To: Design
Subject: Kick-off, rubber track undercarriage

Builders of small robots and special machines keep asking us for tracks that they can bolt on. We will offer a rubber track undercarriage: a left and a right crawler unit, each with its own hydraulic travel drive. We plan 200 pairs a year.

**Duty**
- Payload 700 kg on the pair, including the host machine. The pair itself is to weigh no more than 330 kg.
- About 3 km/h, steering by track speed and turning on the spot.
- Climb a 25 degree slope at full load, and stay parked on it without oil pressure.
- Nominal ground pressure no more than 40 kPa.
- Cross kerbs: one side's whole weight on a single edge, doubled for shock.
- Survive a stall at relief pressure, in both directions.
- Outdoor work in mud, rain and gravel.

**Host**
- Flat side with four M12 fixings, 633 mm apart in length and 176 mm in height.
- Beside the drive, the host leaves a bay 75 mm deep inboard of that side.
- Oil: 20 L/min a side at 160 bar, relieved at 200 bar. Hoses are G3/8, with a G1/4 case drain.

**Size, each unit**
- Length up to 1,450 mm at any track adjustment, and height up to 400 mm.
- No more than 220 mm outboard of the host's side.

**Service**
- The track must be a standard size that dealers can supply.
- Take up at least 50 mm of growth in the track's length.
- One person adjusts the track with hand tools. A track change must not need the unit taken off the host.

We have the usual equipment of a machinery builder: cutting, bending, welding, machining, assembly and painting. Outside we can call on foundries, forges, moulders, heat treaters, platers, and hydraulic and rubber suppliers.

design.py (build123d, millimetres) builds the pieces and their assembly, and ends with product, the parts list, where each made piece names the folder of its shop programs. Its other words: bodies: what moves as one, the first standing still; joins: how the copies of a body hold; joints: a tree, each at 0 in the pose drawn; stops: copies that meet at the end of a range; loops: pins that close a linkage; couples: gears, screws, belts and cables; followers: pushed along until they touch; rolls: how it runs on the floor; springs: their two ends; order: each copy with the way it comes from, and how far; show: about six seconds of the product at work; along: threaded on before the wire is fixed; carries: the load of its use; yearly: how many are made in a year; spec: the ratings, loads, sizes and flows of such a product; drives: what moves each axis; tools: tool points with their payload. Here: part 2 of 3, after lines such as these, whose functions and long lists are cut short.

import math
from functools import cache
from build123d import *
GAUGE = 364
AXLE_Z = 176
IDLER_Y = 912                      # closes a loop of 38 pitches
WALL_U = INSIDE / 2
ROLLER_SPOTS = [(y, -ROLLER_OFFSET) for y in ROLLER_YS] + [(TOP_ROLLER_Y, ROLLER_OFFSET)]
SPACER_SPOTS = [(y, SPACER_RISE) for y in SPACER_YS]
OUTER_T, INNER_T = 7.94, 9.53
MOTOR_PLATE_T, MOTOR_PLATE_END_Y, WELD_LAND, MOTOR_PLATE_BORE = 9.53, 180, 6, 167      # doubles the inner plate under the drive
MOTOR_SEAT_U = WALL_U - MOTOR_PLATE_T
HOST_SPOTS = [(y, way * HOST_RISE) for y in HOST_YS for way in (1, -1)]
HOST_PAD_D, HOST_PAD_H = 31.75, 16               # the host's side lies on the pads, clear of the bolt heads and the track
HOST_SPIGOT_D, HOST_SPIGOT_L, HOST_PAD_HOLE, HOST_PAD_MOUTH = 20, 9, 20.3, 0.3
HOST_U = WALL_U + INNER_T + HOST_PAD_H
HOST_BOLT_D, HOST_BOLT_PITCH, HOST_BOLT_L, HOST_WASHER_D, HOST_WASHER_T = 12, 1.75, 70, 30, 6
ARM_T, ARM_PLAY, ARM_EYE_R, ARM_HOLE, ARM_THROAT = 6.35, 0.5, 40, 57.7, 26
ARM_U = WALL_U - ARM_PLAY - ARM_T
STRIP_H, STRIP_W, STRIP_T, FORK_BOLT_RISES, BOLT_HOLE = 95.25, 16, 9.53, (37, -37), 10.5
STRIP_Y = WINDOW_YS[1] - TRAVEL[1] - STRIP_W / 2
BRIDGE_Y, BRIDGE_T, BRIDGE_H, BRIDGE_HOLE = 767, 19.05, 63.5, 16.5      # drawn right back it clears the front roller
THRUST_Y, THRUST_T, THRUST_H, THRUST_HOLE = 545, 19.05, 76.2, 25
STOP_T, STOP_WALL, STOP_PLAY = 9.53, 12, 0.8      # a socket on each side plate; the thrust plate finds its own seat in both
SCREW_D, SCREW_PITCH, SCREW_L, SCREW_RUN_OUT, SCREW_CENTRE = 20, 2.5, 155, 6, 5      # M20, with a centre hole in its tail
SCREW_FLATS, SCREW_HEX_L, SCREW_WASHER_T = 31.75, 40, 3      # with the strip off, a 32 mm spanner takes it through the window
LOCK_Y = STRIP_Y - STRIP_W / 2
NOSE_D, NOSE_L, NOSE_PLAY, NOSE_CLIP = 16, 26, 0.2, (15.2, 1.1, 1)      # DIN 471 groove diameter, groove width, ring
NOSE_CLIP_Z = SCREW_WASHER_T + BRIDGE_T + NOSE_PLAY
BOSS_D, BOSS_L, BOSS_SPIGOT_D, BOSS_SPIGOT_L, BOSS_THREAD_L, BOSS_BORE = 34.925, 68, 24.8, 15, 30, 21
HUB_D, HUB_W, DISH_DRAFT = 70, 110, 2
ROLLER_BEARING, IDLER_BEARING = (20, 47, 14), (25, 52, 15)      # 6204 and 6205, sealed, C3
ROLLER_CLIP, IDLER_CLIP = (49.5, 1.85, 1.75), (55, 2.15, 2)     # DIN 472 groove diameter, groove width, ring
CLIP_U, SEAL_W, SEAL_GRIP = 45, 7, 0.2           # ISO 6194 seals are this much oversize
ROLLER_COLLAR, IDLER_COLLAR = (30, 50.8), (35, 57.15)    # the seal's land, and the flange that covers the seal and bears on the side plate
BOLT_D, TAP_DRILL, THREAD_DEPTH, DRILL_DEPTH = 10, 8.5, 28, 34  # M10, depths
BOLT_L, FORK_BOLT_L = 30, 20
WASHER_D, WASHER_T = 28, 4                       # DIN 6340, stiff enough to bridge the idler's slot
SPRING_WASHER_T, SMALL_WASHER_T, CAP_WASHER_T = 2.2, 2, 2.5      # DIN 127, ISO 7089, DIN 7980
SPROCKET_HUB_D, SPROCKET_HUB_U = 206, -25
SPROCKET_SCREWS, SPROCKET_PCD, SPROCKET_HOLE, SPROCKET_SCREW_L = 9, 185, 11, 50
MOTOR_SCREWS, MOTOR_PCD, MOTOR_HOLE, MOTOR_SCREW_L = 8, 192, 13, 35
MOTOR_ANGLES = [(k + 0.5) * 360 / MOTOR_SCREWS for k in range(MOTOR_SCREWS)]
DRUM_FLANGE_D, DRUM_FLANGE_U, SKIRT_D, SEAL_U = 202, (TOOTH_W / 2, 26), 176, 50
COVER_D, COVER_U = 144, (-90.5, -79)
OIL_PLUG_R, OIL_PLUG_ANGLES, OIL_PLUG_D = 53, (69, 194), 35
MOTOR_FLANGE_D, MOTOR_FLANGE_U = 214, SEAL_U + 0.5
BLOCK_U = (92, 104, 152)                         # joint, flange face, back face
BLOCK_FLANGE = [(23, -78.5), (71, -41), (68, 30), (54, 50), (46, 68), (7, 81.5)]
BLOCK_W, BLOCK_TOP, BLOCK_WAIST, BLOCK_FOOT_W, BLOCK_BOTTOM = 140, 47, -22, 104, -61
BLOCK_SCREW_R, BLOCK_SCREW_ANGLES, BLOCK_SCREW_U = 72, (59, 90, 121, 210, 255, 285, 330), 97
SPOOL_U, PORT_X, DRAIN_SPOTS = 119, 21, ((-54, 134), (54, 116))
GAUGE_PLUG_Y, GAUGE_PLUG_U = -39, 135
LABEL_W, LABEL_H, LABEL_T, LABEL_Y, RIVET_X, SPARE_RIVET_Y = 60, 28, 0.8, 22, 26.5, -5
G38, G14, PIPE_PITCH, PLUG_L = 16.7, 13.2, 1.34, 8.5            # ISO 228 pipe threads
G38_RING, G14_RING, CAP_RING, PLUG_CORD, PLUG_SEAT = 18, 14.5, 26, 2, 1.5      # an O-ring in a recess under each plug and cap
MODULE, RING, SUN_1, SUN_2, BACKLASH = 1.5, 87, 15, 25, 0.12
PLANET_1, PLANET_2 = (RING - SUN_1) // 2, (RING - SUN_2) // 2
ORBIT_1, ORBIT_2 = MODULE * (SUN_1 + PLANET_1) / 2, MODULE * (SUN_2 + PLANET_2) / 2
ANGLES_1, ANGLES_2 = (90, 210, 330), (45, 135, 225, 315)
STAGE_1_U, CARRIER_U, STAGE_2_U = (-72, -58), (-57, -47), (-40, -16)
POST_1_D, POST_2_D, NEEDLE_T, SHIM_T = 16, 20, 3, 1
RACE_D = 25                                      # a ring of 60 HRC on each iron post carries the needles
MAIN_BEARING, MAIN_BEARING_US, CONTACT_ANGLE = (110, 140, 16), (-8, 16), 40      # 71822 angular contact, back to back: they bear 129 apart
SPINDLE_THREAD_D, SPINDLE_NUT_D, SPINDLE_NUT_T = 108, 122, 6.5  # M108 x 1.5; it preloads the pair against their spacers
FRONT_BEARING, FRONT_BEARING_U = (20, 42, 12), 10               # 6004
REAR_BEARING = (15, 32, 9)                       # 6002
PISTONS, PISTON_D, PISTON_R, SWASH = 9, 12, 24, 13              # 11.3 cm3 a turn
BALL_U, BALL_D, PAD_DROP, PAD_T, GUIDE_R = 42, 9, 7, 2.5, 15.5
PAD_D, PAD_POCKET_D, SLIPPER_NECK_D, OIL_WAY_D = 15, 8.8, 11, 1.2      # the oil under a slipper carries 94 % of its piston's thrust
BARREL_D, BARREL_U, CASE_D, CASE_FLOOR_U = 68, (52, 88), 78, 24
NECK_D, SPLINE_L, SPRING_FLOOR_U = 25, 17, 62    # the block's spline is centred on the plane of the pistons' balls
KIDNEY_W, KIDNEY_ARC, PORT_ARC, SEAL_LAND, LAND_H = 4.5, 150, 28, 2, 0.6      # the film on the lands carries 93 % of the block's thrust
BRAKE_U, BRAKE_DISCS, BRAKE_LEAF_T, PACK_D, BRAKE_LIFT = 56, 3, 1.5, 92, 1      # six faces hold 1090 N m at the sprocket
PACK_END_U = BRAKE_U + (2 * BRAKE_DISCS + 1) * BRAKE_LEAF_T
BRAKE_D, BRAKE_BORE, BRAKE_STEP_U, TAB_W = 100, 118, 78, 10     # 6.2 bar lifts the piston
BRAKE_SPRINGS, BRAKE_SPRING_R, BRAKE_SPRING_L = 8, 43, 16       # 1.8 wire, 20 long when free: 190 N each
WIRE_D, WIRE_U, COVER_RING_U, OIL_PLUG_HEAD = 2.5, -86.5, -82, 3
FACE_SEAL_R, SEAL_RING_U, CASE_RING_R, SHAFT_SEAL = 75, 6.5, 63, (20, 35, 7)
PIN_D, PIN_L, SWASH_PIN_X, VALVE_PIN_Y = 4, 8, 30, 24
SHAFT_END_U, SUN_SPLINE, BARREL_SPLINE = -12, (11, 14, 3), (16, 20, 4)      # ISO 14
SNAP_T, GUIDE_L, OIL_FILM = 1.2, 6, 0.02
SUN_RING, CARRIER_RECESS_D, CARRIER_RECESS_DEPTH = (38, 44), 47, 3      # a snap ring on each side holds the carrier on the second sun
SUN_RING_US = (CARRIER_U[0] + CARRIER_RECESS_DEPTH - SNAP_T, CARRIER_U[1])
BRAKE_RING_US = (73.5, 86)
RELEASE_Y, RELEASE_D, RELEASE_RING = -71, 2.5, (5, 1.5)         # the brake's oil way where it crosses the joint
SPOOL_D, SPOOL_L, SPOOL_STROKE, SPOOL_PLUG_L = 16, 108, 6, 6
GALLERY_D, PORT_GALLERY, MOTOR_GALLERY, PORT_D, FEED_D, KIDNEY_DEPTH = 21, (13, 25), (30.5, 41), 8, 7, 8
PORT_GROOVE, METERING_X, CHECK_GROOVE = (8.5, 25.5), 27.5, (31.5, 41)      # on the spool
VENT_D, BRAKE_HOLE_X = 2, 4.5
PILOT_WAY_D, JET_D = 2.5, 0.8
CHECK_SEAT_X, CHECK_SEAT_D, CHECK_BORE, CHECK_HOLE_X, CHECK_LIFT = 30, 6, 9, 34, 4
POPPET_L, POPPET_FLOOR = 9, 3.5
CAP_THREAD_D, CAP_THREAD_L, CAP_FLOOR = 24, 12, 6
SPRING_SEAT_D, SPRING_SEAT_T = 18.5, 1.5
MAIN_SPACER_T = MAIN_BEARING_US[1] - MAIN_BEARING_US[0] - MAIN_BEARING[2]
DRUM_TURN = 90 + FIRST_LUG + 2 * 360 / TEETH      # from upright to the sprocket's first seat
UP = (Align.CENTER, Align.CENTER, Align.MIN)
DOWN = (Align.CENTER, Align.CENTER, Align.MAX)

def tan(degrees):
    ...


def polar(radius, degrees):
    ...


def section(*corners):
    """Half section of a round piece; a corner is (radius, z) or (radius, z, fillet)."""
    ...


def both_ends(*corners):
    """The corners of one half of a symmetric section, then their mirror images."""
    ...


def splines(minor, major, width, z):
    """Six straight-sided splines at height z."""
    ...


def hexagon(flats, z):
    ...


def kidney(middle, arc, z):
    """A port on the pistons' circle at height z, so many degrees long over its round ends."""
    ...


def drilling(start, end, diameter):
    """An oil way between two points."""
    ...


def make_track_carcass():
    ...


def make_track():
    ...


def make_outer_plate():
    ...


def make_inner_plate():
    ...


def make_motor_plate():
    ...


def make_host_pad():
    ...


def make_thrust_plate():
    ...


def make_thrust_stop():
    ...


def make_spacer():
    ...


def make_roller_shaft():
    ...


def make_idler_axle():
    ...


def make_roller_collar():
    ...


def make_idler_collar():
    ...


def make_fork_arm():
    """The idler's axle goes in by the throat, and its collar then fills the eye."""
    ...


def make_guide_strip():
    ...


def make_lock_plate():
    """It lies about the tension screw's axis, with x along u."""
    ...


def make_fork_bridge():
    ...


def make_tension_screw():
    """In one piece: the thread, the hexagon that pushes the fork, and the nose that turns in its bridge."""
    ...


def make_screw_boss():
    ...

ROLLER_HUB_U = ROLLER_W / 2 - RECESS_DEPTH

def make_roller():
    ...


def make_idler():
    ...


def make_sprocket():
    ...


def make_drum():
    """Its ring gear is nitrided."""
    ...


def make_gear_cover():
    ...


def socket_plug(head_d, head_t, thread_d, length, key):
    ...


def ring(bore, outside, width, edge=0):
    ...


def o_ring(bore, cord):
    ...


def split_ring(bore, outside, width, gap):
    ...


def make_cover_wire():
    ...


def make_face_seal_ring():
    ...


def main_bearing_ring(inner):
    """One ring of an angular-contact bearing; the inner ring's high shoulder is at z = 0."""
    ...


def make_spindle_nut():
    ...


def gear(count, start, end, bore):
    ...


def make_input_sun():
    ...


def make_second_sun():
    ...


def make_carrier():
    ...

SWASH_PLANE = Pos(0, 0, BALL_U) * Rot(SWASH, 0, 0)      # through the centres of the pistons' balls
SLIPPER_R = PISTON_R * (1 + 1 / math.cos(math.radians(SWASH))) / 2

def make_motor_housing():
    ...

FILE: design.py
def plug_port(mouth, inward, thread_d, depth, ring_d):
    """A tapped port with the recess for its O-ring."""
    start, way = Vector(mouth), Vector(inward)
    return [drilling(start, start + way * depth, thread_d), drilling(start, start + way * PLUG_SEAT, ring_d + 2 * PLUG_CORD)]


def oil_ways():
    """The spool's bore with its galleries, and all that leads to and from it."""
    joint, end, brake_floor = BLOCK_U[0], SPOOL_L / 2, -SPOOL_D / 2 - 4
    vent_y = BARREL_D / 2 + 0.3      # between the valve plate and the brake piston
    ways = [drilling((-end - 1, 0, SPOOL_U), (end + 1, 0, SPOOL_U), SPOOL_D),
            # the brake's gallery, plugged below, and its way to the housing
            *plug_port((0, BLOCK_BOTTOM, SPOOL_U), (0, 1, 0), G14, brake_floor - BLOCK_BOTTOM, G14_RING),
            drilling((0, -30, SPOOL_U), (0, RELEASE_Y - 3, joint - 2), RELEASE_D),
            # the brake's vent: across the groove in the middle of the spool, and down into the case
            drilling((0, brake_floor - 1, SPOOL_U), (0, vent_y, SPOOL_U), VENT_D), drilling((0, vent_y, SPOOL_U + 2), (0, vent_y, joint - 1), 3)]
    for way in (1, -1):
        feed_x = way * sum(MOTOR_GALLERY) / 2
        pilot_mouth, pilot_end = Vector(way * (end + 2), 9.5, SPOOL_U), Vector(way * PORT_X, 28, SPOOL_U)
        jet = pilot_end + (pilot_mouth - pilot_end).normalized() * (PORT_D / 2 + 3.5)
        ways += [*[drilling((way * start, 0, SPOOL_U), (way * stop, 0, SPOOL_U), GALLERY_D) for start, stop in (PORT_GALLERY, MOTOR_GALLERY)],
                 *plug_port((way * BLOCK_W / 2, 0, SPOOL_U), (-way, 0, 0), CAP_THREAD_D, BLOCK_W / 2 - end, CAP_RING),
                 *plug_port((way * PORT_X, BLOCK_TOP, SPOOL_U), (0, -1, 0), G38, 14, G38_RING),
                 drilling((way * (PORT_X - 0.5), BLOCK_TOP, SPOOL_U), (way * (PORT_X - 0.5), 0, SPOOL_U), PORT_D),
                 drilling(pilot_mouth, jet, PILOT_WAY_D), drilling(pilot_mouth, pilot_end, JET_D),
                 drilling((way * BRAKE_HOLE_X, brake_floor - 1, SPOOL_U), (way * BRAKE_HOLE_X, 0, SPOOL_U), RELEASE_D),
                 drilling((feed_x, 0, SPOOL_U - SPOOL_D / 2), (way * (PISTON_R + 1.5), 0, joint + 5), FEED_D),      # cored
                 *plug_port((way * BLOCK_FOOT_W / 2, GAUGE_PLUG_Y, GAUGE_PLUG_U), (-way, 0, 0), G14, 20, G14_RING),
                 drilling((feed_x, GAUGE_PLUG_Y, GAUGE_PLUG_U), (feed_x, 0, SPOOL_U), 3)]
    for x, u in DRAIN_SPOTS:
        ways += [*plug_port((x, BLOCK_TOP, u), (0, -1, 0), G14, 22, G14_RING), drilling((x, BLOCK_TOP - 17, u), (math.copysign(26, x), 20, joint - 3), 5)]
    return ways


def make_valve_block():
    joint, flange, back = BLOCK_U
    with BuildPart() as block:
        with BuildSketch(Plane.XY.offset(joint)) as lobes:
            Polygon(*BLOCK_FLANGE, *[(-x, y) for x, y in reversed(BLOCK_FLANGE)], align=None)
            fillet(lobes.vertices(), 10)
        extrude(amount=flange - joint)
        chamfer(block.edges().group_by(Axis.Z)[-1], 1)
        with BuildSketch(Plane.XY.offset(joint + 1)) as outline:
            Polygon((BLOCK_FOOT_W / 2, BLOCK_BOTTOM), (BLOCK_FOOT_W / 2, BLOCK_WAIST), (BLOCK_W / 2, BLOCK_WAIST), (BLOCK_W / 2, BLOCK_TOP - 11),
                    (BLOCK_W / 2 - 5, BLOCK_TOP), (0, BLOCK_TOP), (0, BLOCK_BOTTOM), align=None)
            mirror(about=Plane.YZ)
            fillet([corner for corner in outline.vertices() if abs(corner.X) > 1], 3)
        extrude(amount=back - joint - 1)
        chamfer(block.faces().sort_by(Axis.Z)[-1].edges(), 1)
        with Locations(*[(*polar(BLOCK_SCREW_R, angle), flange) for angle in BLOCK_SCREW_ANGLES]):
            CounterBoreHole(4.5, 7.2, flange - BLOCK_SCREW_U, flange - joint)
        with Locations((0, 0, joint)):
            Cylinder(REAR_BEARING[1] / 2, REAR_BEARING[2], align=UP, mode=Mode.SUBTRACT)
            Cylinder(REAR_BEARING[1] / 2 - 3, REAR_BEARING[2] + 2, align=UP, mode=Mode.SUBTRACT)
            with Locations((0, VALVE_PIN_Y), (0, -VALVE_PIN_Y)):
                Cylinder(PIN_D / 2, PIN_L - 2.5, align=UP, mode=Mode.SUBTRACT)
        with Locations(*[(way * RIVET_X, y, back) for way in (1, -1) for y in (LABEL_Y, SPARE_RIVET_Y)]):
            Hole(1.25, 6)
        for middle in (0, 180):
            extrude(kidney(middle, KIDNEY_ARC, joint), KIDNEY_DEPTH, dir=(0, 0, 1), mode=Mode.SUBTRACT)
        for way in oil_ways():
            add(way, mode=Mode.SUBTRACT)
    return block.part


def make_spool_cap():
    """The step in its bore stops the spring seat, and with it the spool."""
    guide, stop = SPRING_SEAT_D / 2 + 0.5, (SPOOL_L - BLOCK_W) / 2 + SPRING_SEAT_T + SPOOL_STROKE
    with BuildPart() as cap:
        extrude(hexagon(32, 2), 7)
        revolve(section((0, 2), (19, 2), (19, 7.2), (16, 9), (0, 9)), Axis.Z, mode=Mode.INTERSECT)
        Cylinder(20, 2, align=UP)
        Cylinder(CAP_THREAD_D / 2, CAP_THREAD_L, align=DOWN)
        revolve(section((0, CAP_FLOOR), (SPOOL_D / 2 - 0.3, CAP_FLOOR), (SPOOL_D / 2 - 0.3, stop), (guide, stop), (guide, -CAP_THREAD_L), (0, -CAP_THREAD_L)),
                Axis.Z, mode=Mode.SUBTRACT)
    return cap.part


def make_spool():
    r, end, seat, bore = SPOOL_D / 2 - 0.01, SPOOL_L / 2, CHECK_SEAT_D / 2, CHECK_BORE / 2
    with BuildPart() as spool:
        revolve(section(*both_ends(
            (0, PORT_X - 4), (seat, PORT_X - 4), (seat, CHECK_SEAT_X), (bore, CHECK_SEAT_X), (bore, end), (r, end),
            (r, CHECK_GROOVE[1]), (r - 1.5, CHECK_GROOVE[1]), (r - 1.5, CHECK_GROOVE[0]), (r, CHECK_GROOVE[0]),
            (r, METERING_X), (r - 0.7, PORT_GROOVE[1]), (r - 2, PORT_GROOVE[1]), (r - 2, PORT_GROOVE[0]), (r, PORT_GROOVE[0]),
            (r, VENT_D / 2), (r - 1.5, VENT_D / 2))), Axis.Z)
        with Locations(*[(0, 0, way * x) for way in (1, -1) for x in (PORT_X, CHECK_HOLE_X)]):
            for diameter, rotation in ((4, (90, 0, 0)), (3.5, (0, 90, 0))):
                Cylinder(diameter / 2, SPOOL_D, rotation=rotation, mode=Mode.SUBTRACT)
    return spool.part


def make_check_poppet():
    """Its flats let the motor's pressure behind it."""
    seat, r = CHECK_SEAT_D / 2, CHECK_BORE / 2 - 0.05
    with BuildPart() as poppet:
        revolve(section((0, -1.5), (seat - 1.5, -1.5), (r, r - seat), (r, POPPET_L), (3, POPPET_L), (3, POPPET_FLOOR), (0, POPPET_FLOOR)), Axis.Z)
        extrude(hexagon(CHECK_BORE - 1, -2), POPPET_L + 2, mode=Mode.INTERSECT)
    return poppet.part


def make_spool_plug():
    with BuildPart() as plug:
        Cylinder(CHECK_BORE / 2, SPOOL_PLUG_L, align=DOWN)
        extrude(hexagon(4, 0), -3, mode=Mode.SUBTRACT)
    return plug.part


def make_rating_plate():
    with BuildPart() as plate:
        with BuildSketch():
            RectangleRounded(LABEL_W, LABEL_H, 1)
            with Locations((RIVET_X, 0), (-RIVET_X, 0)):
                Circle(1.35, mode=Mode.SUBTRACT)
        extrude(amount=LABEL_T)
    return plate.part


def make_drive_rivet():
    with BuildPart() as rivet:
        revolve(section((0, -5), (1.25, -5), (1.25, 0), (2.4, 0), (2.4, 1.4, 1.2), (0, 1.4)), Axis.Z)
    return rivet.part


def make_motor_shaft():
    r, collar, tail, spline_u = FRONT_BEARING[0] / 2, FRONT_BEARING_U + FRONT_BEARING[2], BARREL_SPLINE[0] / 2, BALL_U - SPLINE_L / 2 - 1
    with BuildPart() as shaft:
        revolve(section((0, SHAFT_END_U), (r - 1, SHAFT_END_U), (r, SHAFT_END_U + 1), (r, collar), (r + 2, collar), (r + 2, collar + 4), (r, collar + 4),
                        (r, spline_u), (tail, spline_u), (tail, BLOCK_U[0]),
                        (REAR_BEARING[0] / 2, BLOCK_U[0]), (REAR_BEARING[0] / 2, BLOCK_U[0] + REAR_BEARING[2]), (0, BLOCK_U[0] + REAR_BEARING[2])), Axis.Z)
        extrude(splines(*BARREL_SPLINE, spline_u), SPLINE_L + 2)
        extrude(splines(*[size + 0.06 for size in SUN_SPLINE], SHAFT_END_U), 19, mode=Mode.SUBTRACT)
    return shaft.part


def make_cylinder_block():
    (front, back), neck, spline_u = BARREL_U, NECK_D / 2, BALL_U - SPLINE_L / 2
    relief, hollow = BARREL_SPLINE[1] / 2 + 0.25, REAR_BEARING[1] / 2 - 1
    with BuildPart() as barrel:
        revolve(section((0, spline_u), (neck, spline_u), (neck, SPRING_FLOOR_U), (GUIDE_R, SPRING_FLOOR_U), (GUIDE_R, front), (BARREL_D / 2, front),
                        (BARREL_D / 2, back), (hollow, back), (hollow, SPRING_FLOOR_U + 6), (relief, SPRING_FLOOR_U + 6),
                        (relief, spline_u + SPLINE_L), (0, spline_u + SPLINE_L)), Axis.Z)
        extrude(splines(*[size + 0.06 for size in BARREL_SPLINE], spline_u), SPLINE_L, mode=Mode.SUBTRACT)
        with Locations((0, 0, front)):
            with PolarLocations(PISTON_R, PISTONS, 90):
                Cylinder(PISTON_D / 2, back - front - 5, align=UP, mode=Mode.SUBTRACT)
            with PolarLocations(BARREL_D / 2, 3, 30):      # keyways for the brake discs; the case drains under their keys
                Box(7, 6.2, PACK_END_U + 3 - front, align=UP, mode=Mode.SUBTRACT)
        for k in range(PISTONS):
            extrude(kidney(90 + k * 360 / PISTONS, PORT_ARC, back), 6, dir=(0, 0, -1), mode=Mode.SUBTRACT)
        with Locations((0, 0, SPRING_FLOOR_U)), PolarLocations(neck + 1.25, 3, 30):      # these drain the middle of the valve plate
            Cylinder(1, 7, align=UP, mode=Mode.SUBTRACT)
    return barrel.part


def make_piston():
    r = PISTON_D / 2 - 0.015
    with BuildPart() as piston:
        Sphere(BALL_D / 2)
        revolve(section((0, 0), (2.3, 0), (2.3, 6), (r, 7.5), (r, 33), (4, 33), (4, 12), (0, 12)), Axis.Z)
        Hole(OIL_WAY_D / 2)
    return piston.part


def make_slipper():
    """Swaged over the piston's ball. Oil from the cylinder comes through both into the pocket in its sole."""
    pad, neck, way, pocket = PAD_D / 2, SLIPPER_NECK_D / 2, OIL_WAY_D / 2, PAD_POCKET_D / 2
    with BuildPart() as slipper:
        revolve(section((pocket, -PAD_DROP), (pad, -PAD_DROP), (pad, PAD_T - PAD_DROP), (neck, PAD_T - PAD_DROP), (neck, 0), (neck - 0.8, 1.8),
                        (1.8, 1.8), (1.8, -BALL_D / 2 - 0.2), (way, -BALL_D / 2 - 0.7), (way, 0.6 - PAD_DROP), (pocket, 0.6 - PAD_DROP)), Axis.Z)
        Sphere(BALL_D / 2 + OIL_FILM, mode=Mode.SUBTRACT)
    return slipper.part


def make_retainer_plate():
    with BuildPart() as retainer:
        with Locations((0, 0, PAD_T - PAD_DROP)):
            Cylinder(BARREL_D / 2, 2.5, align=UP)
            with PolarLocations(SLIPPER_R, PISTONS, 90):
                Hole(SLIPPER_NECK_D / 2 + 0.45)
        Sphere(GUIDE_R + 0.03, mode=Mode.SUBTRACT)
    return retainer.part


def make_ball_guide():
    with BuildPart() as guide:
        Sphere(GUIDE_R)
        split(bisect_by=Plane.XY.offset(GUIDE_L), keep=Keep.BOTTOM)
        Cylinder(GUIDE_R - 0.3, GUIDE_L, align=UP)
        Hole(NECK_D / 2 + 0.03)
    return guide.part


def make_swash_plate():
    with BuildPart() as swash:
        with Locations((0, 0, CASE_FLOOR_U)):
            Cylinder(CASE_D / 2 - 2, 30, align=UP)
        with Locations(SWASH_PLANE):
            Cylinder(GUIDE_R + 0.8, 2 * BALL_U, mode=Mode.SUBTRACT)
        with Locations(*[(way * SWASH_PIN_X, 0, CASE_FLOOR_U) for way in (1, -1)]):
            Cylinder(PIN_D / 2 + 0.02, PIN_L / 2 + 0.5, align=UP, mode=Mode.SUBTRACT)
        split(bisect_by=Plane(SWASH_PLANE).offset(-PAD_DROP - OIL_FILM), keep=Keep.BOTTOM)
    return swash.part


def make_valve_plate():
    """On each face only a narrow land seals round the kidneys; the ring of pads outside it is drained, and steadies the block."""
    half, r, bore = (BLOCK_U[0] - BARREL_U[1] - OIL_FILM) / 2, BARREL_D / 2 - 2, REAR_BEARING[1] / 2 - 1
    inner, outer, low = PISTON_R - KIDNEY_W / 2 - SEAL_LAND, PISTON_R + KIDNEY_W / 2 + SEAL_LAND, half - LAND_H
    with BuildPart() as plate:
        revolve(section(*both_ends((bore, low), (inner, low), (inner, half), (outer, half), (outer, low), (outer + 1.25, low), (outer + 1.25, half), (r, half))), Axis.Z)
        with Locations((0, 0, half), (0, 0, -half)), PolarLocations(r - 1, 8, 22.5):
            Box(4.4, 3, 2 * LAND_H, mode=Mode.SUBTRACT)
        for middle in (0, 180):
            extrude(kidney(middle, KIDNEY_ARC, 0), 2 * half, both=True, mode=Mode.SUBTRACT)
        with Locations(*[(0, way * VALVE_PIN_Y, 1.2 - half) for way in (1, -1)]):
            Cylinder(PIN_D / 2 + 0.02, PIN_L, align=UP, mode=Mode.SUBTRACT)
    return plate.part


def make_dowel():
    with BuildPart() as dowel:
        Cylinder(PIN_D / 2, PIN_L, align=UP)
        chamfer(dowel.edges().filter_by(GeomType.CIRCLE), 0.4)
    return dowel.part


def make_brake_disc():
    with BuildPart() as disc:
        with BuildSketch():
            Circle(PACK_D / 2 - 1)
            Circle(BARREL_D / 2 + 0.2, mode=Mode.SUBTRACT)
            with PolarLocations(BARREL_D / 2, 3, 30):
                Rectangle(3.6, 6)
        extrude(amount=BRAKE_LEAF_T)
    return disc.part


def make_brake_plate():
    with BuildPart() as plate:
        with BuildSketch():
            Circle(PACK_D / 2 - 0.3)
            for angle in (0, 90):
                Rectangle(BRAKE_D - 1.4, TAB_W, rotation=angle)
            Circle(BARREL_D / 2 + 1.5, mode=Mode.SUBTRACT)
        extrude(amount=BRAKE_LEAF_T)
    return plate.part


def make_brake_piston():
    nose, small, large, back = PACK_END_U, BRAKE_D / 2 - 0.05, BRAKE_BORE / 2 - 0.05, BLOCK_U[0] - BRAKE_LIFT
    grooves = [[(r, u - 1.3), (r - 1.55, u - 1.3), (r - 1.55, u + 1.3), (r, u + 1.3)] for r, u in zip((small, large), BRAKE_RING_US)]
    with BuildPart() as piston:
        revolve(section((BARREL_D / 2 + 2.5, nose), (PACK_D / 2 - 0.5, nose), (PACK_D / 2 - 0.5, nose + 3), (small, nose + 3), *grooves[0],
                        (small, BRAKE_STEP_U + 2.5), (large, BRAKE_STEP_U + 2.5), *grooves[1], (large, back), (BARREL_D / 2 + 2.5, back)), Axis.Z)
        with Locations((0, 0, back)), PolarLocations(BRAKE_SPRING_R, BRAKE_SPRINGS):
            Hole(4.7, BRAKE_SPRING_L - BRAKE_LIFT)
    return piston.part


# ---------------------------------------------------------------- standard parts

def bearing_ring(sizes, inner):
    bore, outside, width = sizes
    parting = bore + 0.32 * (outside - bore)
    return ring(bore, parting, width) if inner else ring(parting + 0.1, outside, width, 0.3)


def lip_seal(bore, outside, width, dust_lip=False):
    """ISO 6194 shaft seal, open toward -z."""
    r, rim = bore / 2, outside / 2
    back = [(r + 1.5, width), (r - 0.1, width - 0.5), (r - 0.1, width - 1)] if dust_lip else [(r + 0.5, width)]
    with BuildPart() as seal:
        revolve(section((rim, 0), (rim, width - 0.5), (rim - 0.5, width), *back, (r + 1, width - 2), (r - 0.15, 2), (r + 0.8, 1),
                        (r + 2.5, 1), (r + 2.5, width - 2), (rim - 2, width - 2), (rim - 2, 0)), Axis.Z)
    return seal.part


def circlip(bore, groove):
    """DIN 472 circlip as it sits in its groove."""
    r = groove[0] / 2
    with BuildPart() as clip:
        with BuildSketch():
            Circle(r)
            with Locations((1, 0)):
                Circle(r - 3.5, mode=Mode.SUBTRACT)
            with Locations(*[polar(bore / 2 - 2, angle) for angle in (14, -14)]):
                Circle(2.8)
                Circle(1.1, mode=Mode.SUBTRACT)
            Rectangle(bore, 5, align=(Align.MIN, Align.CENTER), mode=Mode.SUBTRACT)
        extrude(amount=groove[2])
    return clip.part


def shaft_circlip(groove):
    """DIN 471 circlip as it sits in its groove."""
    r = groove[0] / 2
    with BuildPart() as clip:
        with BuildSketch():
            with Locations((-0.4, 0)):
                Circle(r + 1.8)
            with Locations(*[polar(r + 1.8, angle) for angle in (16, -16)]):
                Circle(1.9)
                Circle(0.85, mode=Mode.SUBTRACT)
            Circle(r, mode=Mode.SUBTRACT)
            Rectangle(2 * r, 2, align=(Align.MIN, Align.CENTER), mode=Mode.SUBTRACT)
        extrude(amount=groove[2])
    return clip.part


def shank(diameter, length):
    return section((0, 0), (diameter / 2, 0), (diameter / 2, 0.6 - length), (diameter / 2 - 0.6, -length), (0, -length))


def hex_bolt(diameter, length, flats, head):
    with BuildPart() as bolt:
        extrude(hexagon(flats, 0), head)
        revolve(section((0, 0), (flats * 0.6, 0), (flats * 0.6, head - flats * 0.06), (flats / 2 - 0.2, head), (0, head)), Axis.Z, mode=Mode.INTERSECT)
        revolve(shank(diameter, length), Axis.Z)
    return bolt.part


def cap_screw(diameter, length, head_d, key):
    with BuildPart() as screw:
        Cylinder(head_d / 2, diameter, align=UP)
        chamfer(screw.edges().sort_by(Axis.Z)[-1], diameter / 11)
        extrude(hexagon(key, diameter), -0.55 * diameter, mode=Mode.SUBTRACT)
        revolve(shank(diameter, length), Axis.Z)
    return screw.part


def hex_nut(diameter, flats, height):
    with BuildPart() as nut:
        extrude(hexagon(flats, 0), height)
        revolve(section((diameter / 2, 0), (flats / 2 - 0.2, 0), (flats * 0.6, flats * 0.06), (flats * 0.6, height - flats * 0.06),
                        (flats / 2 - 0.2, height), (diameter / 2, height)), Axis.Z, mode=Mode.INTERSECT)
    return nut.part


# ---------------------------------------------------------------- where the copies stand

def at(side, u=0, y=0, z=0):
    """A place in the left (side 1) or right (side -1) unit, with z inboard and y up."""
    return Plane((side * (u - GAUGE / 2), y, AXLE_Z + z), x_dir=(0, side, 0), z_dir=(side, 0, 0)).location


def laid(side, u, thickness, y=0):
    """A flat piece from u to u + thickness, with x along the unit."""
    return Plane((side * (u + thickness / 2 - GAUGE / 2) - thickness / 2, y, AXLE_Z), x_dir=(0, 1, 0), z_dir=(1, 0, 0)).location


def up(z):
    return Pos(0, 0, z)


def turn(angle):
    return Rot(0, 0, angle)


FLIP = Rot(180, 0, 0)
ENDS = (FLIP, Location())          # outboard, inboard
ACROSS = (Rot(0, -90, 0), Rot(0, 90, 0))


def planet_turn(angle, count, ring_turn):
    """How a planet at that angle stands when it meshes with the ring."""
    return angle + (ring_turn - angle) * RING / count


def sun_turn(angle, planet, sun, ring_turn):
    return angle - (planet_turn(angle, planet, ring_turn) - angle - 180 - 180 / planet) * planet / sun

def frame_places(side):
    rollers = [at(side, 0, y, z) for y, z in ROLLER_SPOTS]
    spacers = [at(side, 0, y, z) for y, z in SPACER_SPOTS]
    idler, hosts = at(side, 0, IDLER_Y), [at(side, 0, y, z) for y, z in HOST_SPOTS[::2]]      # the upper pads, rear and front
    seats = [bar * end * up(WALL_U + t) for bar in (*rollers, *spacers, idler) for end, t in zip(ENDS, (OUTER_T, INNER_T))]
    fork_seats = [at(side, 0, STRIP_Y, rise) * FLIP * up(ARM_U + ARM_T + STRIP_T) for rise in FORK_BOLT_RISES]
    forward = Pos(-side * GAUGE / 2, 0, AXLE_Z) * Rot(-90, 0, 0)
    screw = forward * up(BRIDGE_Y - BRIDGE_T / 2 - SCREW_WASHER_T)
    track = Pos(-side * GAUGE / 2, 0, AXLE_Z)
    places = {
        "Track": [track],
        "Track carcass": [track],
        "Outer plate": [laid(side, -WALL_U - OUTER_T, OUTER_T)],
        "Inner plate": [laid(side, WALL_U, INNER_T)],
        "Motor plate": [laid(side, MOTOR_SEAT_U, MOTOR_PLATE_T)],
        "Host pad": [at(side, WALL_U + INNER_T, y, z) for y, z in HOST_SPOTS],
        "Thrust plate": [laid(side, 0, 0, THRUST_Y)],
        "Thrust stop": [laid(side, u, STOP_T, THRUST_Y + STOP_PLAY / 2) for u in (-WALL_U, WALL_U - STOP_T)],
        "Spacer": spacers,
        "Roller": rollers,
        "Roller shaft": rollers,
        "Idler": [idler],
        "Idler axle": [idler],
        "Fork arm": [laid(side, u, ARM_T, IDLER_Y) for u in (-ARM_U - ARM_T, ARM_U)],
        "Guide strip": [at(side, 0, STRIP_Y) * FLIP * up(ARM_U + ARM_T)],
        "Lock plate": [forward * up(LOCK_Y) * turn(90 - side * 90)],
        "Fork bridge": [at(side, 0, BRIDGE_Y)],
        "Screw boss": [forward * up(THRUST_Y + THRUST_T / 2)],
        "Tension screw": [screw],
        "Tension washer": [screw],
        "Tension circlip": [screw * up(NOSE_CLIP_Z + 0.05)],
        "Plate washer": seats,
        "Fork washer": fork_seats,
        "Spring washer": [seat * up(WASHER_T) for seat in seats] + [seat * up(SMALL_WASHER_T) for seat in fork_seats],
        "Plate bolt": [seat * up(WASHER_T + SPRING_WASHER_T) for seat in seats],
        "Fork bolt": [seat * up(SMALL_WASHER_T + SPRING_WASHER_T) for seat in fork_seats],
        "Host bolt": [host * up(u) * FLIP for host, u in zip(hosts, (MOTOR_SEAT_U, WALL_U - HOST_WASHER_T))],
        "Host washer": [*[host * up(HOST_U) for host in hosts], hosts[1] * up(WALL_U - HOST_WASHER_T)],      # the last bridges the pad's hole under the front bolt's head
        "Host nut": [host * up(HOST_U + HOST_WASHER_T) for host in hosts],
    }
    for name, wheels, bearing, clip_u, hub_u in (("Roller", rollers, ROLLER_BEARING, CLIP_U, ROLLER_HUB_U),
                                                 ("Idler", [idler], IDLER_BEARING, CLIP_U, HUB_W / 2)):
        ends = [wheel * end for wheel in wheels for end in ENDS]
        places[f"{name} bearing inner ring"] = places[f"{name} bearing outer ring"] = [end * up(clip_u - bearing[2]) for end in ends]
        places[f"{name} circlip"] = [end * up(clip_u + 0.05) for end in ends]
        places[f"{name} seal"] = [end * up(hub_u - SEAL_W) for end in ends]
        places[f"{name} collar"] = ends
    return places


def drive_places(side):
    axis = at(side)
    ring_turn = 90 + side * DRUM_TURN
    sun_2 = sun_turn(ANGLES_2[0], PLANET_2, SUN_2, ring_turn)
    angles_1 = [angle + sun_2 for angle in ANGLES_1]      # the carrier is splined to the second sun
    rotor_turn = sun_turn(angles_1[0], PLANET_1, SUN_1, ring_turn)
    drum, rotor, swash = axis * turn(ring_turn), axis * turn(rotor_turn), axis * SWASH_PLANE
    bores = [90 + rotor_turn + k * 360 / PISTONS for k in range(PISTONS)]
    posts_1 = [axis * Pos(*polar(ORBIT_1, angle)) for angle in angles_1]
    posts_2 = [axis * Pos(*polar(ORBIT_2, angle)) for angle in ANGLES_2]
    spool_ends = [axis * up(SPOOL_U) * way for way in ACROSS]
    hub_seats = [drum * Pos(*polar(SPROCKET_PCD / 2, k * 360 / SPROCKET_SCREWS), SPROCKET_HUB_U) * FLIP for k in range(SPROCKET_SCREWS)]
    flange_seats = [axis * Pos(*polar(MOTOR_PCD / 2, angle), WALL_U + INNER_T) for angle in MOTOR_ANGLES]
    top = Rot(-90, 0, 0)
    balls = [axis * Pos(x, y, BALL_U + y * tan(SWASH)) for x, y in (polar(PISTON_R, angle) for angle in bores)]
    main_bearings = [axis * up(MAIN_BEARING_US[0]), axis * up(MAIN_BEARING_US[1] + MAIN_BEARING[2]) * FLIP]
    oil_plugs = [axis * Pos(*polar(OIL_PLUG_R, angle), COVER_U[0] + OIL_PLUG_HEAD) * FLIP for angle in OIL_PLUG_ANGLES]
    caps = [end * up(BLOCK_W / 2) for end in spool_ends]
    gauge_plugs = [*[axis * Pos(0, GAUGE_PLUG_Y, GAUGE_PLUG_U) * way * up(BLOCK_FOOT_W / 2) for way in ACROSS], axis * Pos(0, BLOCK_BOTTOM, SPOOL_U) * top * FLIP]
    port_plugs = [axis * Pos(way * PORT_X, BLOCK_TOP, SPOOL_U) * top for way in (1, -1)]
    drain_plugs = [axis * Pos(x, BLOCK_TOP, u) * top for x, u in DRAIN_SPOTS]
    under = up(-PLUG_SEAT / 2)
    return {
        "Sprocket": [drum],
        "Sprocket washer": hub_seats,
        "Sprocket screw": [seat * up(CAP_WASHER_T) for seat in hub_seats],
        "Motor washer": flange_seats,
        "Motor screw": [seat * up(CAP_WASHER_T) for seat in flange_seats],
        "Drum": [drum],
        "Gear cover": [axis],
        "Oil plug": oil_plugs,
        "Oil plug O-ring": [plug * under for plug in oil_plugs],
        "Cover wire": [axis * up(WIRE_U)],
        "Cover O-ring": [axis * up(COVER_RING_U)],
        "Main bearing inner ring": main_bearings,
        "Main bearing outer ring": main_bearings,
        "Inner bearing spacer": [axis * up(MAIN_BEARING_US[0] + MAIN_BEARING[2])],
        "Outer bearing spacer": [axis * up(MAIN_BEARING_US[0] + MAIN_BEARING[2])],
        "Spindle nut": [axis * up(MAIN_BEARING_US[0] - SPINDLE_NUT_T)],
        "Drum snap ring": [axis * up(MAIN_BEARING_US[1] + MAIN_BEARING[2])],
        "Drum seal ring": [axis * up(SEAL_U) * FLIP],
        "Housing seal ring": [axis * up(SEAL_U)],
        "Drum seal O-ring": [axis * up(SEAL_U - SEAL_RING_U)],
        "Housing seal O-ring": [axis * up(SEAL_U + SEAL_RING_U)],
        "Input sun": [rotor],
        "First planet": [post_at * turn(planet_turn(angle, PLANET_1, ring_turn)) for post_at, angle in zip(posts_1, angles_1)],
        "First needle cage": [post_at * up(STAGE_1_U[0]) for post_at in posts_1],
        "First thrust washer": [post_at * up(u) for post_at in posts_1 for u in (STAGE_1_U[0] - SHIM_T, STAGE_1_U[1])],
        "First snap ring": [post_at * up(STAGE_1_U[0] - SHIM_T - SNAP_T) for post_at in posts_1],
        "Carrier": [axis * turn(sun_2)],
        "Second sun": [axis * turn(sun_2)],
        "Sun snap ring": [axis * turn(sun_2) * up(u) for u in SUN_RING_US],
        "Second planet": [post_at * turn(planet_turn(angle, PLANET_2, ring_turn)) for post_at, angle in zip(posts_2, ANGLES_2)],
        "Second needle race": [post_at * up(STAGE_2_U[0]) for post_at in posts_2],
        "Second needle cage": [post_at * up(STAGE_2_U[0]) for post_at in posts_2],
        "Second thrust washer": [post_at * up(u) for post_at in posts_2 for u in (STAGE_2_U[0] - SHIM_T, STAGE_2_U[1])],
        "Second snap ring": [post_at * up(STAGE_2_U[0] - SHIM_T - SNAP_T) for post_at in posts_2],
        "Motor housing": [axis],
        "Case O-ring": [axis * up(BLOCK_U[0] - 1)],
        "Release O-ring": [axis * Pos(0, RELEASE_Y, BLOCK_U[0] - 0.375 * RELEASE_RING[1])],
        "Shaft seal": [axis * up(FRONT_BEARING_U - 2) * FLIP],
        "Front bearing inner ring": [axis * up(FRONT_BEARING_U)],
        "Front bearing outer ring": [axis * up(FRONT_BEARING_U)],
        "Rear bearing inner ring": [axis * up(BLOCK_U[0])],
        "Rear bearing outer ring": [axis * up(BLOCK_U[0])],
        "Motor shaft": [rotor],
        "Cylinder block": [rotor],
        "Ball guide": [rotor * up(BALL_U)],
        "Block spring": [rotor * up(BALL_U + GUIDE_L)],
        "Piston": balls,
        "Slipper": [ball * Rot(SWASH, 0, 0) for ball in balls],
        "Retainer plate": [swash * turn(rotor_turn)],
        "Swash plate": [axis],
        "Swash plate pin": [axis * Pos(way * SWASH_PIN_X, 0, CASE_FLOOR_U - PIN_L / 2) for way in (1, -1)],
        "Valve plate pin": [axis * Pos(0, way * VALVE_PIN_Y, BLOCK_U[0] - 2.5) for way in (1, -1)],
        "Valve plate": [axis * up((BARREL_U[1] + OIL_FILM + BLOCK_U[0]) / 2)],
        "Brake disc": [rotor * up(BRAKE_U + (2 * k + 1) * BRAKE_LEAF_T) for k in range(BRAKE_DISCS)],
        "Brake plate": [axis * up(BRAKE_U + 2 * k * BRAKE_LEAF_T) for k in range(BRAKE_DISCS + 1)],
        "Brake piston": [axis],
        "Small brake O-ring": [axis * up(BRAKE_RING_US[0])],
        "Large brake O-ring": [axis * up(BRAKE_RING_US[1])],
        "Brake spring": [axis * Pos(*polar(BRAKE_SPRING_R, k * 360 / BRAKE_SPRINGS), BLOCK_U[0] - BRAKE_SPRING_L) for k in range(BRAKE_SPRINGS)],
        "Valve block": [axis],
        "Block screw": [axis * Pos(*polar(BLOCK_SCREW_R, angle), BLOCK_SCREW_U) for angle in BLOCK_SCREW_ANGLES],
        "Spool": spool_ends[:1],
        "Check poppet": [end * up(CHECK_SEAT_X) for end in spool_ends],
        "Check spring": [end * up(CHECK_SEAT_X + POPPET_FLOOR) for end in spool_ends],
        "Spool plug": [end * up(SPOOL_L / 2) for end in spool_ends],
        "Spring seat": [end * up(SPOOL_L / 2) for end in spool_ends],
        "Spool spring": [end * up(SPOOL_L / 2 + SPRING_SEAT_T) for end in spool_ends],
        "Spool cap": caps,
        "Cap O-ring": [cap * under for cap in caps],
        "Gauge plug": gauge_plugs,
        "Port plug": port_plugs,
        "Port O-ring": [plug * under for plug in port_plugs],
        "Drain plug": drain_plugs,
        "Plug O-ring": [plug * under for plug in gauge_plugs + drain_plugs],
        "Rating plate": [axis * Pos(0, LABEL_Y, BLOCK_U[2])],
        "Drive rivet": [axis * Pos(way * RIVET_X, LABEL_Y, BLOCK_U[2] + LABEL_T) for way in (1, -1)],
    }


SIDES = {"left": 1, "right": -1}
PLACES = {unit: frame_places(side) | drive_places(side) for unit, side in SIDES.items()}


def places(name):
    return PLACES["left"][name] + PLACES["right"][name]


def copies(name, piece):
    return [place * piece for place in places(name)]


if __name__ == "__main__":
    assembly = Compound(children=[
        *copies("Track", make_track()),  # Track
        *copies("Track carcass", make_track_carcass()),  # Track carcass
        *copies("Outer plate", make_outer_plate()),  # Outer plate
        *copies("Inner plate", make_inner_plate()),  # Inner plate
        *copies("Motor plate", make_motor_plate()),  # Motor plate
        *copies("Host pad", make_host_pad()),  # Host pad
        *copies("Thrust plate", make_thrust_plate()),  # Thrust plate
        *copies("Thrust stop", make_thrust_stop()),  # Thrust stop
        *copies("Spacer", make_spacer()),  # Spacer
        *copies("Roller", make_roller()),  # Roller
        *copies("Roller shaft", make_roller_shaft()),  # Roller shaft
        *copies("Roller bearing inner ring", bearing_ring(ROLLER_BEARING, True)),  # Roller bearing inner ring
        *copies("Roller bearing outer ring", bearing_ring(ROLLER_BEARING, False)),  # Roller bearing outer ring
        *copies("Roller circlip", circlip(ROLLER_BEARING[1], ROLLER_CLIP)),  # Roller circlip
        *copies("Roller seal", lip_seal(ROLLER_COLLAR[0], ROLLER_BEARING[1] + SEAL_GRIP, SEAL_W, True)),  # Roller seal
        *copies("Roller collar", make_roller_collar()),  # Roller collar
        *copies("Idler", make_idler()),  # Idler
        *copies("Idler axle", make_idler_axle()),  # Idler axle
        *copies("Idler bearing inner ring", bearing_ring(IDLER_BEARING, True)),  # Idler bearing inner ring
        *copies("Idler bearing outer ring", bearing_ring(IDLER_BEARING, False)),  # Idler bearing outer ring
        *copies("Idler circlip", circlip(IDLER_BEARING[1], IDLER_CLIP)),  # Idler circlip
        *copies("Idler seal", lip_seal(IDLER_COLLAR[0], IDLER_BEARING[1] + SEAL_GRIP, SEAL_W, True)),  # Idler seal
        *copies("Idler collar", make_idler_collar()),  # Idler collar
        *copies("Fork arm", make_fork_arm()),  # Fork arm
        *copies("Guide strip", make_guide_strip()),  # Guide strip
        *copies("Lock plate", make_lock_plate()),  # Lock plate
        *copies("Fork bridge", make_fork_bridge()),  # Fork bridge
        *copies("Screw boss", make_screw_boss()),  # Screw boss
        *copies("Tension screw", make_tension_screw()),  # Tension screw
        *copies("Tension washer", ring(17, 30, SCREW_WASHER_T)),  # Tension washer
        *copies("Tension circlip", shaft_circlip(NOSE_CLIP)),  # Tension circlip
        *copies("Plate washer", ring(10.5, WASHER_D, WASHER_T)),  # Plate washer
        *copies("Fork washer", ring(10.5, 20, SMALL_WASHER_T)),  # Fork washer
        *copies("Spring washer", split_ring(10.2, 18.1, SPRING_WASHER_T, 1)),  # Spring washer
        *copies("Plate bolt", hex_bolt(BOLT_D, BOLT_L, 16, 6.4)),  # Plate bolt
        *copies("Fork bolt", hex_bolt(BOLT_D, FORK_BOLT_L, 16, 6.4)),  # Fork bolt
        *copies("Host bolt", hex_bolt(HOST_BOLT_D, HOST_BOLT_L, 18, 7.5)),  # Host bolt
        *copies("Host washer", ring(13, HOST_WASHER_D, HOST_WASHER_T, 0.8)),  # Host washer
        *copies("Host nut", hex_nut(HOST_BOLT_D, 18, 10.8)),  # Host nut
        *copies("Sprocket", make_sprocket()),  # Sprocket
        *copies("Sprocket washer", split_ring(10.2, 16, CAP_WASHER_T, 1)),  # Sprocket washer
        *copies("Motor washer", split_ring(12.2, 18, CAP_WASHER_T, 1)),  # Motor washer
        *copies("Sprocket screw", cap_screw(10, SPROCKET_SCREW_L, 16, 8)),  # Sprocket screw
        *copies("Motor screw", cap_screw(12, MOTOR_SCREW_L, 18, 10)),  # Motor screw
        *copies("Drum", make_drum()),  # Drum
        *copies("Gear cover", make_gear_cover()),  # Gear cover
        *copies("Oil plug", socket_plug(OIL_PLUG_D, OIL_PLUG_HEAD, G38, PLUG_L, 8)),  # Oil plug
        *copies("Oil plug O-ring", o_ring(G38_RING, PLUG_CORD)),  # Oil plug O-ring
        *copies("Cover wire", make_cover_wire()),  # Cover wire
        *copies("Cover O-ring", o_ring(139.5, 2.5)),  # Cover O-ring
        *copies("Main bearing inner ring", main_bearing_ring(True)),  # Main bearing inner ring
        *copies("Main bearing outer ring", main_bearing_ring(False)),  # Main bearing outer ring
        *copies("Inner bearing spacer", ring(110.1, 118, MAIN_SPACER_T)),  # Inner bearing spacer
        *copies("Outer bearing spacer", ring(132, 139.9, MAIN_SPACER_T)),  # Outer bearing spacer
        *copies("Spindle nut", make_spindle_nut()),  # Spindle nut
        *copies("Drum snap ring", split_ring(134, 144, 3, 16)),  # Drum snap ring
        *copies("Drum seal ring", make_face_seal_ring()),  # Drum seal ring
        *copies("Housing seal ring", make_face_seal_ring()),  # Housing seal ring
        *copies("Drum seal O-ring", o_ring(2 * FACE_SEAL_R - 11, 6)),  # Drum seal O-ring
        *copies("Housing seal O-ring", o_ring(2 * FACE_SEAL_R - 11, 6)),  # Housing seal O-ring
        *copies("Input sun", make_input_sun()),  # Input sun
        *copies("First planet", gear(PLANET_1, STAGE_1_U[0] + 0.05, STAGE_1_U[1] - 0.05, POST_1_D + 2 * NEEDLE_T + 0.04)),  # First planet
        *copies("First needle cage", ring(POST_1_D, POST_1_D + 2 * NEEDLE_T, STAGE_1_U[1] - STAGE_1_U[0])),  # First needle cage
        *copies("First thrust washer", ring(POST_1_D + 0.1, POST_1_D + 12, SHIM_T)),  # First thrust washer
        *copies("First snap ring", split_ring(POST_1_D - 1, POST_1_D + 5, SNAP_T, 3)),  # First snap ring
        *copies("Carrier", make_carrier()),  # Carrier
        *copies("Second sun", make_second_sun()),  # Second sun
        *copies("Sun snap ring", split_ring(*SUN_RING, SNAP_T, 3)),  # Sun snap ring
        *copies("Second planet", gear(PLANET_2, STAGE_2_U[0] + 0.05, STAGE_2_U[1] - 0.05, RACE_D + 2 * NEEDLE_T + 0.04)),  # Second planet
        *copies("Second needle race", ring(POST_2_D, RACE_D, STAGE_2_U[1] - STAGE_2_U[0])),  # Second needle race
        *copies("Second needle cage", ring(RACE_D, RACE_D + 2 * NEEDLE_T, STAGE_2_U[1] - STAGE_2_U[0])),  # Second needle cage
        *copies("Second thrust washer", ring(POST_2_D + 0.1, RACE_D + 12, SHIM_T)),  # Second thrust washer
        *copies("Second snap ring", split_ring(POST_2_D - 1, POST_2_D + 5, SNAP_T, 3)),  # Second snap ring
        *copies("Motor housing", make_motor_housing()),  # Motor housing
        *copies("Case O-ring", o_ring(2 * CASE_RING_R - 2.5, 2.5)),  # Case O-ring
        *copies("Release O-ring", o_ring(*RELEASE_RING)),  # Release O-ring
        *copies("Shaft seal", lip_seal(*SHAFT_SEAL)),  # Shaft seal
        *copies("Front bearing inner ring", bearing_ring(FRONT_BEARING, True)),  # Front bearing inner ring
        *copies("Front bearing outer ring", bearing_ring(FRONT_BEARING, False)),  # Front bearing outer ring
        *copies("Rear bearing inner ring", bearing_ring(REAR_BEARING, True)),  # Rear bearing inner ring
        *copies("Rear bearing outer ring", bearing_ring(REAR_BEARING, False)),  # Rear bearing outer ring
        *copies("Motor shaft", make_motor_shaft()),  # Motor shaft
        *copies("Cylinder block", make_cylinder_block()),  # Cylinder block
        *copies("Ball guide", make_ball_guide()),  # Ball guide
        *copies("Block spring", ring(NECK_D + 0.4, NECK_D + 5.4, SPRING_FLOOR_U - BALL_U - GUIDE_L)),  # Block spring
        *copies("Piston", make_piston()),  # Piston
        *copies("Slipper", make_slipper()),  # Slipper
        *copies("Retainer plate", make_retainer_plate()),  # Retainer plate
        *copies("Swash plate", make_swash_plate()),  # Swash plate
        *copies("Swash plate pin", make_dowel()),  # Swash plate pin
        *copies("Valve plate pin", make_dowel()),  # Valve plate pin
        *copies("Valve plate", make_valve_plate()),  # Valve plate
        *copies("Brake disc", make_brake_disc()),  # Brake disc
        *copies("Brake plate", make_brake_plate()),  # Brake plate
        *copies("Brake piston", make_brake_piston()),  # Brake piston
        *copies("Small brake O-ring", o_ring(BRAKE_D - 3.6, 2)),  # Small brake O-ring
        *copies("Large brake O-ring", o_ring(BRAKE_BORE - 3.6, 2)),  # Large brake O-ring
        *copies("Brake spring", ring(5.4, 9, BRAKE_SPRING_L)),  # Brake spring
        *copies("Valve block", make_valve_block()),  # Valve block
        *copies("Block screw", cap_screw(8, 20, 13, 6)),  # Block screw
        *copies("Spool", make_spool()),  # Spool
        *copies("Check poppet", make_check_poppet()),  # Check poppet
        *copies("Check spring", ring(4.6, 5.6, SPOOL_L / 2 - SPOOL_PLUG_L - CHECK_SEAT_X - POPPET_FLOOR)),  # Check spring
        *copies("Spool plug", make_spool_plug()),  # Spool plug
        *copies("Spring seat", ring(CHECK_BORE + 0.5, SPRING_SEAT_D, SPRING_SEAT_T)),  # Spring seat
        *copies("Spool spring", ring(11, 15, (BLOCK_W - SPOOL_L) / 2 + CAP_FLOOR - SPRING_SEAT_T)),  # Spool spring
        *copies("Spool cap", make_spool_cap()),  # Spool cap
        *copies("Cap O-ring", o_ring(CAP_RING, PLUG_CORD)),  # Cap O-ring
        *copies("Gauge plug", socket_plug(24, 2.5, G14, PLUG_L, 6)),  # Gauge plug
        *copies("Port plug", socket_plug(28, 2.5, G38, PLUG_L, 8)),  # Port plug
        *copies("Port O-ring", o_ring(G38_RING, PLUG_CORD)),  # Port O-ring
        *copies("Drain plug", socket_plug(20, 2, G14, PLUG_L, 6)),  # Drain plug
        *copies("Plug O-ring", o_ring(G14_RING, PLUG_CORD)),  # Plug O-ring
        *copies("Rating plate", make_rating_plate()),  # Rating plate
        *copies("Drive rivet", make_drive_rivet()),  # Drive rivet
    ])


# ---------------------------------------------------------------- the product

def named(unit, *names):
    """The copies of these pieces in one unit; (name, start, stop) takes a run of them."""
    found = []
    for name, *run in [(name,) if isinstance(name, str) else name for name in names]:
        count = len(PLACES[unit][name])
        found += [f"{name}-{k + 1 + count * (unit == 'right')}" for k in (range(*run) if run else range(count))]
    return found


def one(unit, name, k=0):
    return named(unit, name)[k]


def spot(unit, name, k=0):
    return list(PLACES[unit][name][k].position)


TRACK = "rubber track 180x72x38 with forged cores and steel cords, mini-excavator grade for machines to 1200 kg"
DRIVE = "hydraulic travel drive, 11.3 cm3 axial piston motor with 29.5:1 planetary gearbox and brake, 200 bar"
DRIVE_PAINT, FRAME_PAINT, PLATE_PAINT, WHEEL_PAINT = "#3b444e paint", "#1e2125 paint", "#5a5b58 paint", "#4e4f4d paint"
GEAR_STEEL, BEARING_STEEL, NITRILE = "case-hardening steel 16MnCr5", "bearing steel 100Cr6", "rubber NBR"
DRIVE_PARTS = [
    ("ductile iron", DRIVE_PAINT, ["Drum", "Motor housing", "Valve block"]),
    ("ductile iron", "#6b707a paint", ["Gear cover"]),
    ("steel C45", "#6b707a paint", ["Oil plug"]),
    ("steel C45", DRIVE_PAINT, ["Spool cap", "Gauge plug", "Port plug", "Drain plug", "Block screw"]),
    (GEAR_STEEL, "steel", ["Input sun", "First planet", "Carrier", "Second sun", "Second planet", "Motor shaft", "Cylinder block", "Piston",
                           "Ball guide", "Retainer plate", "Swash plate", "Spool", "Check poppet", "Spool plug", "Brake plate", "Brake piston",
                           "Inner bearing spacer", "Outer bearing spacer", "Spindle nut", "Spring seat", "Swash plate pin", "Valve plate pin"]),
    (BEARING_STEEL, "steel", ["Main bearing inner ring", "Main bearing outer ring", "Front bearing inner ring", "Front bearing outer ring",
                              "Rear bearing inner ring", "Rear bearing outer ring", "First needle cage", "Second needle cage", "Second needle race"]),
    ("phosphor bronze", "bronze", ["Slipper", "Valve plate", "Brake disc", "First thrust washer", "Second thrust washer"]),
    # free lengths: block spring 34, check spring 20, spool spring 26
    ("spring steel", "blackened steel", ["Cover wire", "Drum snap ring", "First snap ring", "Second snap ring", "Sun snap ring",
                                         "Block spring", "Brake spring", "Check spring", "Spool spring"]),
    ("cast iron", "steel", ["Drum seal ring", "Housing seal ring"]),
    (NITRILE, "black rubber", ["Cover O-ring", "Drum seal O-ring", "Housing seal O-ring", "Case O-ring", "Shaft seal", "Small brake O-ring", "Large brake O-ring",
                               "Release O-ring", "Oil plug O-ring", "Cap O-ring", "Port O-ring", "Plug O-ring"]),
    ("aluminium 5052-H32", "#4a4a42 paint", ["Rating plate"]),
    ("aluminium 5052-H32", "aluminium", ["Drive rivet"]),
]


def made(name, material, finish, **more):
    return {name: {"folder": name.lower().replace(" ", "_"), "material": material, "finish": finish, **more}}


def thread(diameter, pitch, start, end, male=False):
    return {"male": male, "d": diameter, "pitch": pitch, "from": list(start), "to": list(end)}


pieces = {
    **made("Outer plate", "structural steel S355", PLATE_PAINT),
    **made("Inner plate", "structural steel S355", FRAME_PAINT),
    **made("Motor plate", "structural steel S355", FRAME_PAINT),
    **made("Host pad", "structural steel S355", FRAME_PAINT, threads=[thread(HOST_BOLT_D, HOST_BOLT_PITCH, (0, 0, HOST_PAD_H), (0, 0, -HOST_SPIGOT_L))]),
    **made("Thrust plate", "structural steel S355", FRAME_PAINT),
    **made("Thrust stop", "structural steel S355", FRAME_PAINT),
    **made("Spacer", "steel C45", FRAME_PAINT),
    **made("Roller", "ductile iron", WHEEL_PAINT),
    **made("Roller shaft", "steel C45", "zinc steel"),
    **made("Roller collar", "steel C45", "zinc steel"),
    **made("Idler", "ductile iron", WHEEL_PAINT),
    **made("Idler axle", "steel C45", "zinc steel"),
    **made("Idler collar", "steel C45", "zinc steel"),
    **made("Fork arm", "structural steel S355", FRAME_PAINT,
           threads=[thread(BOLT_D, 1.5, (STRIP_Y - IDLER_Y, rise, ARM_T), (STRIP_Y - IDLER_Y, rise, 0)) for rise in FORK_BOLT_RISES]),
    **made("Guide strip", "mild steel S235", PLATE_PAINT),
    **made("Lock plate", "structural steel S355", FRAME_PAINT),
    **made("Fork bridge", "structural steel S355", FRAME_PAINT),
    **made("Screw boss", "structural steel S355", FRAME_PAINT, threads=[thread(SCREW_D, SCREW_PITCH, (0, 0, BOSS_L), (0, 0, BOSS_L - BOSS_THREAD_L))]),
    **made("Tension screw", "steel C45", "zinc steel",
           threads=[thread(SCREW_D, SCREW_PITCH, (0, 0, -SCREW_HEX_L - SCREW_L), (0, 0, -SCREW_HEX_L - SCREW_RUN_OUT), male=True)]),
    **made("Sprocket", "alloy steel 42CrMo4", FRAME_PAINT),
    "Track": {"bought": TRACK, "material": "rubber NR", "finish": "#434546 rubber"},
    "Track carcass": {"bought": TRACK, "material": "steel C45", "finish": "#33363a paint"},
    **{f"{wheel} bearing {race} ring": {"bought": f"ball bearing {size}-2RS C3, sealed and greased", "material": BEARING_STEEL, "finish": "steel"}
       for wheel, size in (("Roller", 6204), ("Idler", 6205)) for race in ("inner", "outer")},
    "Roller circlip": {"bought": "circlip DIN 472 47x1.75", "material": "spring steel", "finish": "blackened steel", "flexible": True},
    "Idler circlip": {"bought": "circlip DIN 472 52x2", "material": "spring steel", "finish": "blackened steel", "flexible": True},
    "Roller seal": {"bought": "shaft seal ISO 6194 30x47x7 with dust lip", "material": NITRILE, "finish": "black rubber"},
    "Idler seal": {"bought": "shaft seal ISO 6194 35x52x7 with dust lip", "material": NITRILE, "finish": "black rubber"},
    "Tension washer": {"bought": f"ISO7089 M{NOSE_D}", "finish": "zinc steel"},
    "Tension circlip": {"bought": "circlip DIN 471 16x1", "material": "spring steel", "finish": "blackened steel", "flexible": True},
    "Plate washer": {"bought": "hardened washer DIN 6340 M10", "material": "steel C45", "finish": "zinc steel"},
    "Fork washer": {"bought": "ISO7089 M10", "finish": "zinc steel"},
    "Spring washer": {"bought": "lock washer DIN 127 B M10, pressed flat", "material": "spring steel", "finish": "zinc steel"},
    # 10.9, with thread locker, on seats that are left bare of paint: 65 N m (36 kN), and 30 N m in the idler's slots
    "Plate bolt": {"bought": f"ISO4017 M10x{BOLT_L}", "finish": "zinc steel"},
    "Fork bolt": {"bought": f"ISO4017 M10x{FORK_BOLT_L}", "finish": "zinc steel"},      # with thread locker, 25 N m in the fork arm's short thread
    "Host bolt": {"bought": f"ISO4017 M12x{HOST_BOLT_L}", "finish": "zinc steel"},      # the unit hangs on two while the host's two screws go into the lower pads
    "Host washer": {"bought": "heavy washer DIN 7349 M12", "material": "mild steel S235", "finish": "zinc steel"},
    "Host nut": {"bought": "ISO4032 M12", "finish": "zinc steel"},
    "Sprocket washer": {"bought": "lock washer DIN 7980 M10, pressed flat", "material": "spring steel", "finish": "blackened steel"},
    "Motor washer": {"bought": "lock washer DIN 7980 M12, pressed flat", "material": "spring steel", "finish": "blackened steel"},
    "Sprocket screw": {"bought": f"ISO4762 M10x{SPROCKET_SCREW_L}", "finish": "blackened steel"},
    "Motor screw": {"bought": f"ISO4762 M12x{MOTOR_SCREW_L}", "finish": "blackened steel"},
    **{name: {"bought": DRIVE, "material": material, "finish": finish} for material, finish, names in DRIVE_PARTS for name in names},
}


def tapped(host, screw, diameter, pitch, start, end):
    """The threads of a part of the drive, from the places of what is screwed into it."""
    for place in PLACES["left"][screw]:
        seat = PLACES["left"][host][0].inverse() * place
        pieces[host].setdefault("threads", []).append(thread(diameter, pitch, (seat * up(-start)).position, (seat * up(-end)).position))
    if pieces[screw]["bought"] == DRIVE:
        pieces[screw]["threads"] = [thread(diameter, pitch, (0, 0, 0), (0, 0, -end), male=True)]


tapped("Drum", "Sprocket screw", BOLT_D, 1.5, *[u - SPROCKET_HUB_U + CAP_WASHER_T for u in DRUM_FLANGE_U])
tapped("Motor housing", "Motor screw", 12, 1.75, *[WALL_U + INNER_T + CAP_WASHER_T - u for u in (MOTOR_SEAT_U, MOTOR_FLANGE_U)])
tapped("Motor housing", "Block screw", 8, 1.25, BLOCK_SCREW_U - BLOCK_U[0], 20)
tapped("Gear cover", "Oil plug", G38, PIPE_PITCH, PLUG_SEAT, PLUG_L)
tapped("Valve block", "Port plug", G38, PIPE_PITCH, PLUG_SEAT, PLUG_L)
tapped("Valve block", "Drain plug", G14, PIPE_PITCH, PLUG_SEAT, PLUG_L)
tapped("Valve block", "Gauge plug", G14, PIPE_PITCH, PLUG_SEAT, PLUG_L)
tapped("Valve block", "Spool cap", CAP_THREAD_D, 1.5, PLUG_SEAT, CAP_THREAD_L)
tapped("Spool", "Spool plug", CHECK_BORE, 1, 0, SPOOL_PLUG_L)
pieces["Spindle nut"]["threads"] = [thread(SPINDLE_THREAD_D, 1.5, (0, 0, 0), (0, 0, SPINDLE_NUT_T))]
pieces["Motor housing"]["threads"].append(thread(SPINDLE_THREAD_D, 1.5, (0, 0, STAGE_2_U[1] + SHIM_T), (0, 0, MAIN_BEARING_US[0]), male=True))

RATED_TORQUE, PEAK_TORQUE = 720, 900      # N m at 160 and 200 bar
LOCK_OUT = 96                      # the lock plate's jaws are then outside the window
UNBOLTED = {f"{place} fork bolt": LOCK_OUT * 360 / 1.5 for place in ("upper", "lower")}
WHEEL_NAMES = ["roller 1", "roller 2", "roller 3", "top roller"]
bodies, joints, joins, couples, loops, followers, stops, springs, flows, drives, order = {"frame": []}, [], [], [], [], [], [], [], [], [], []
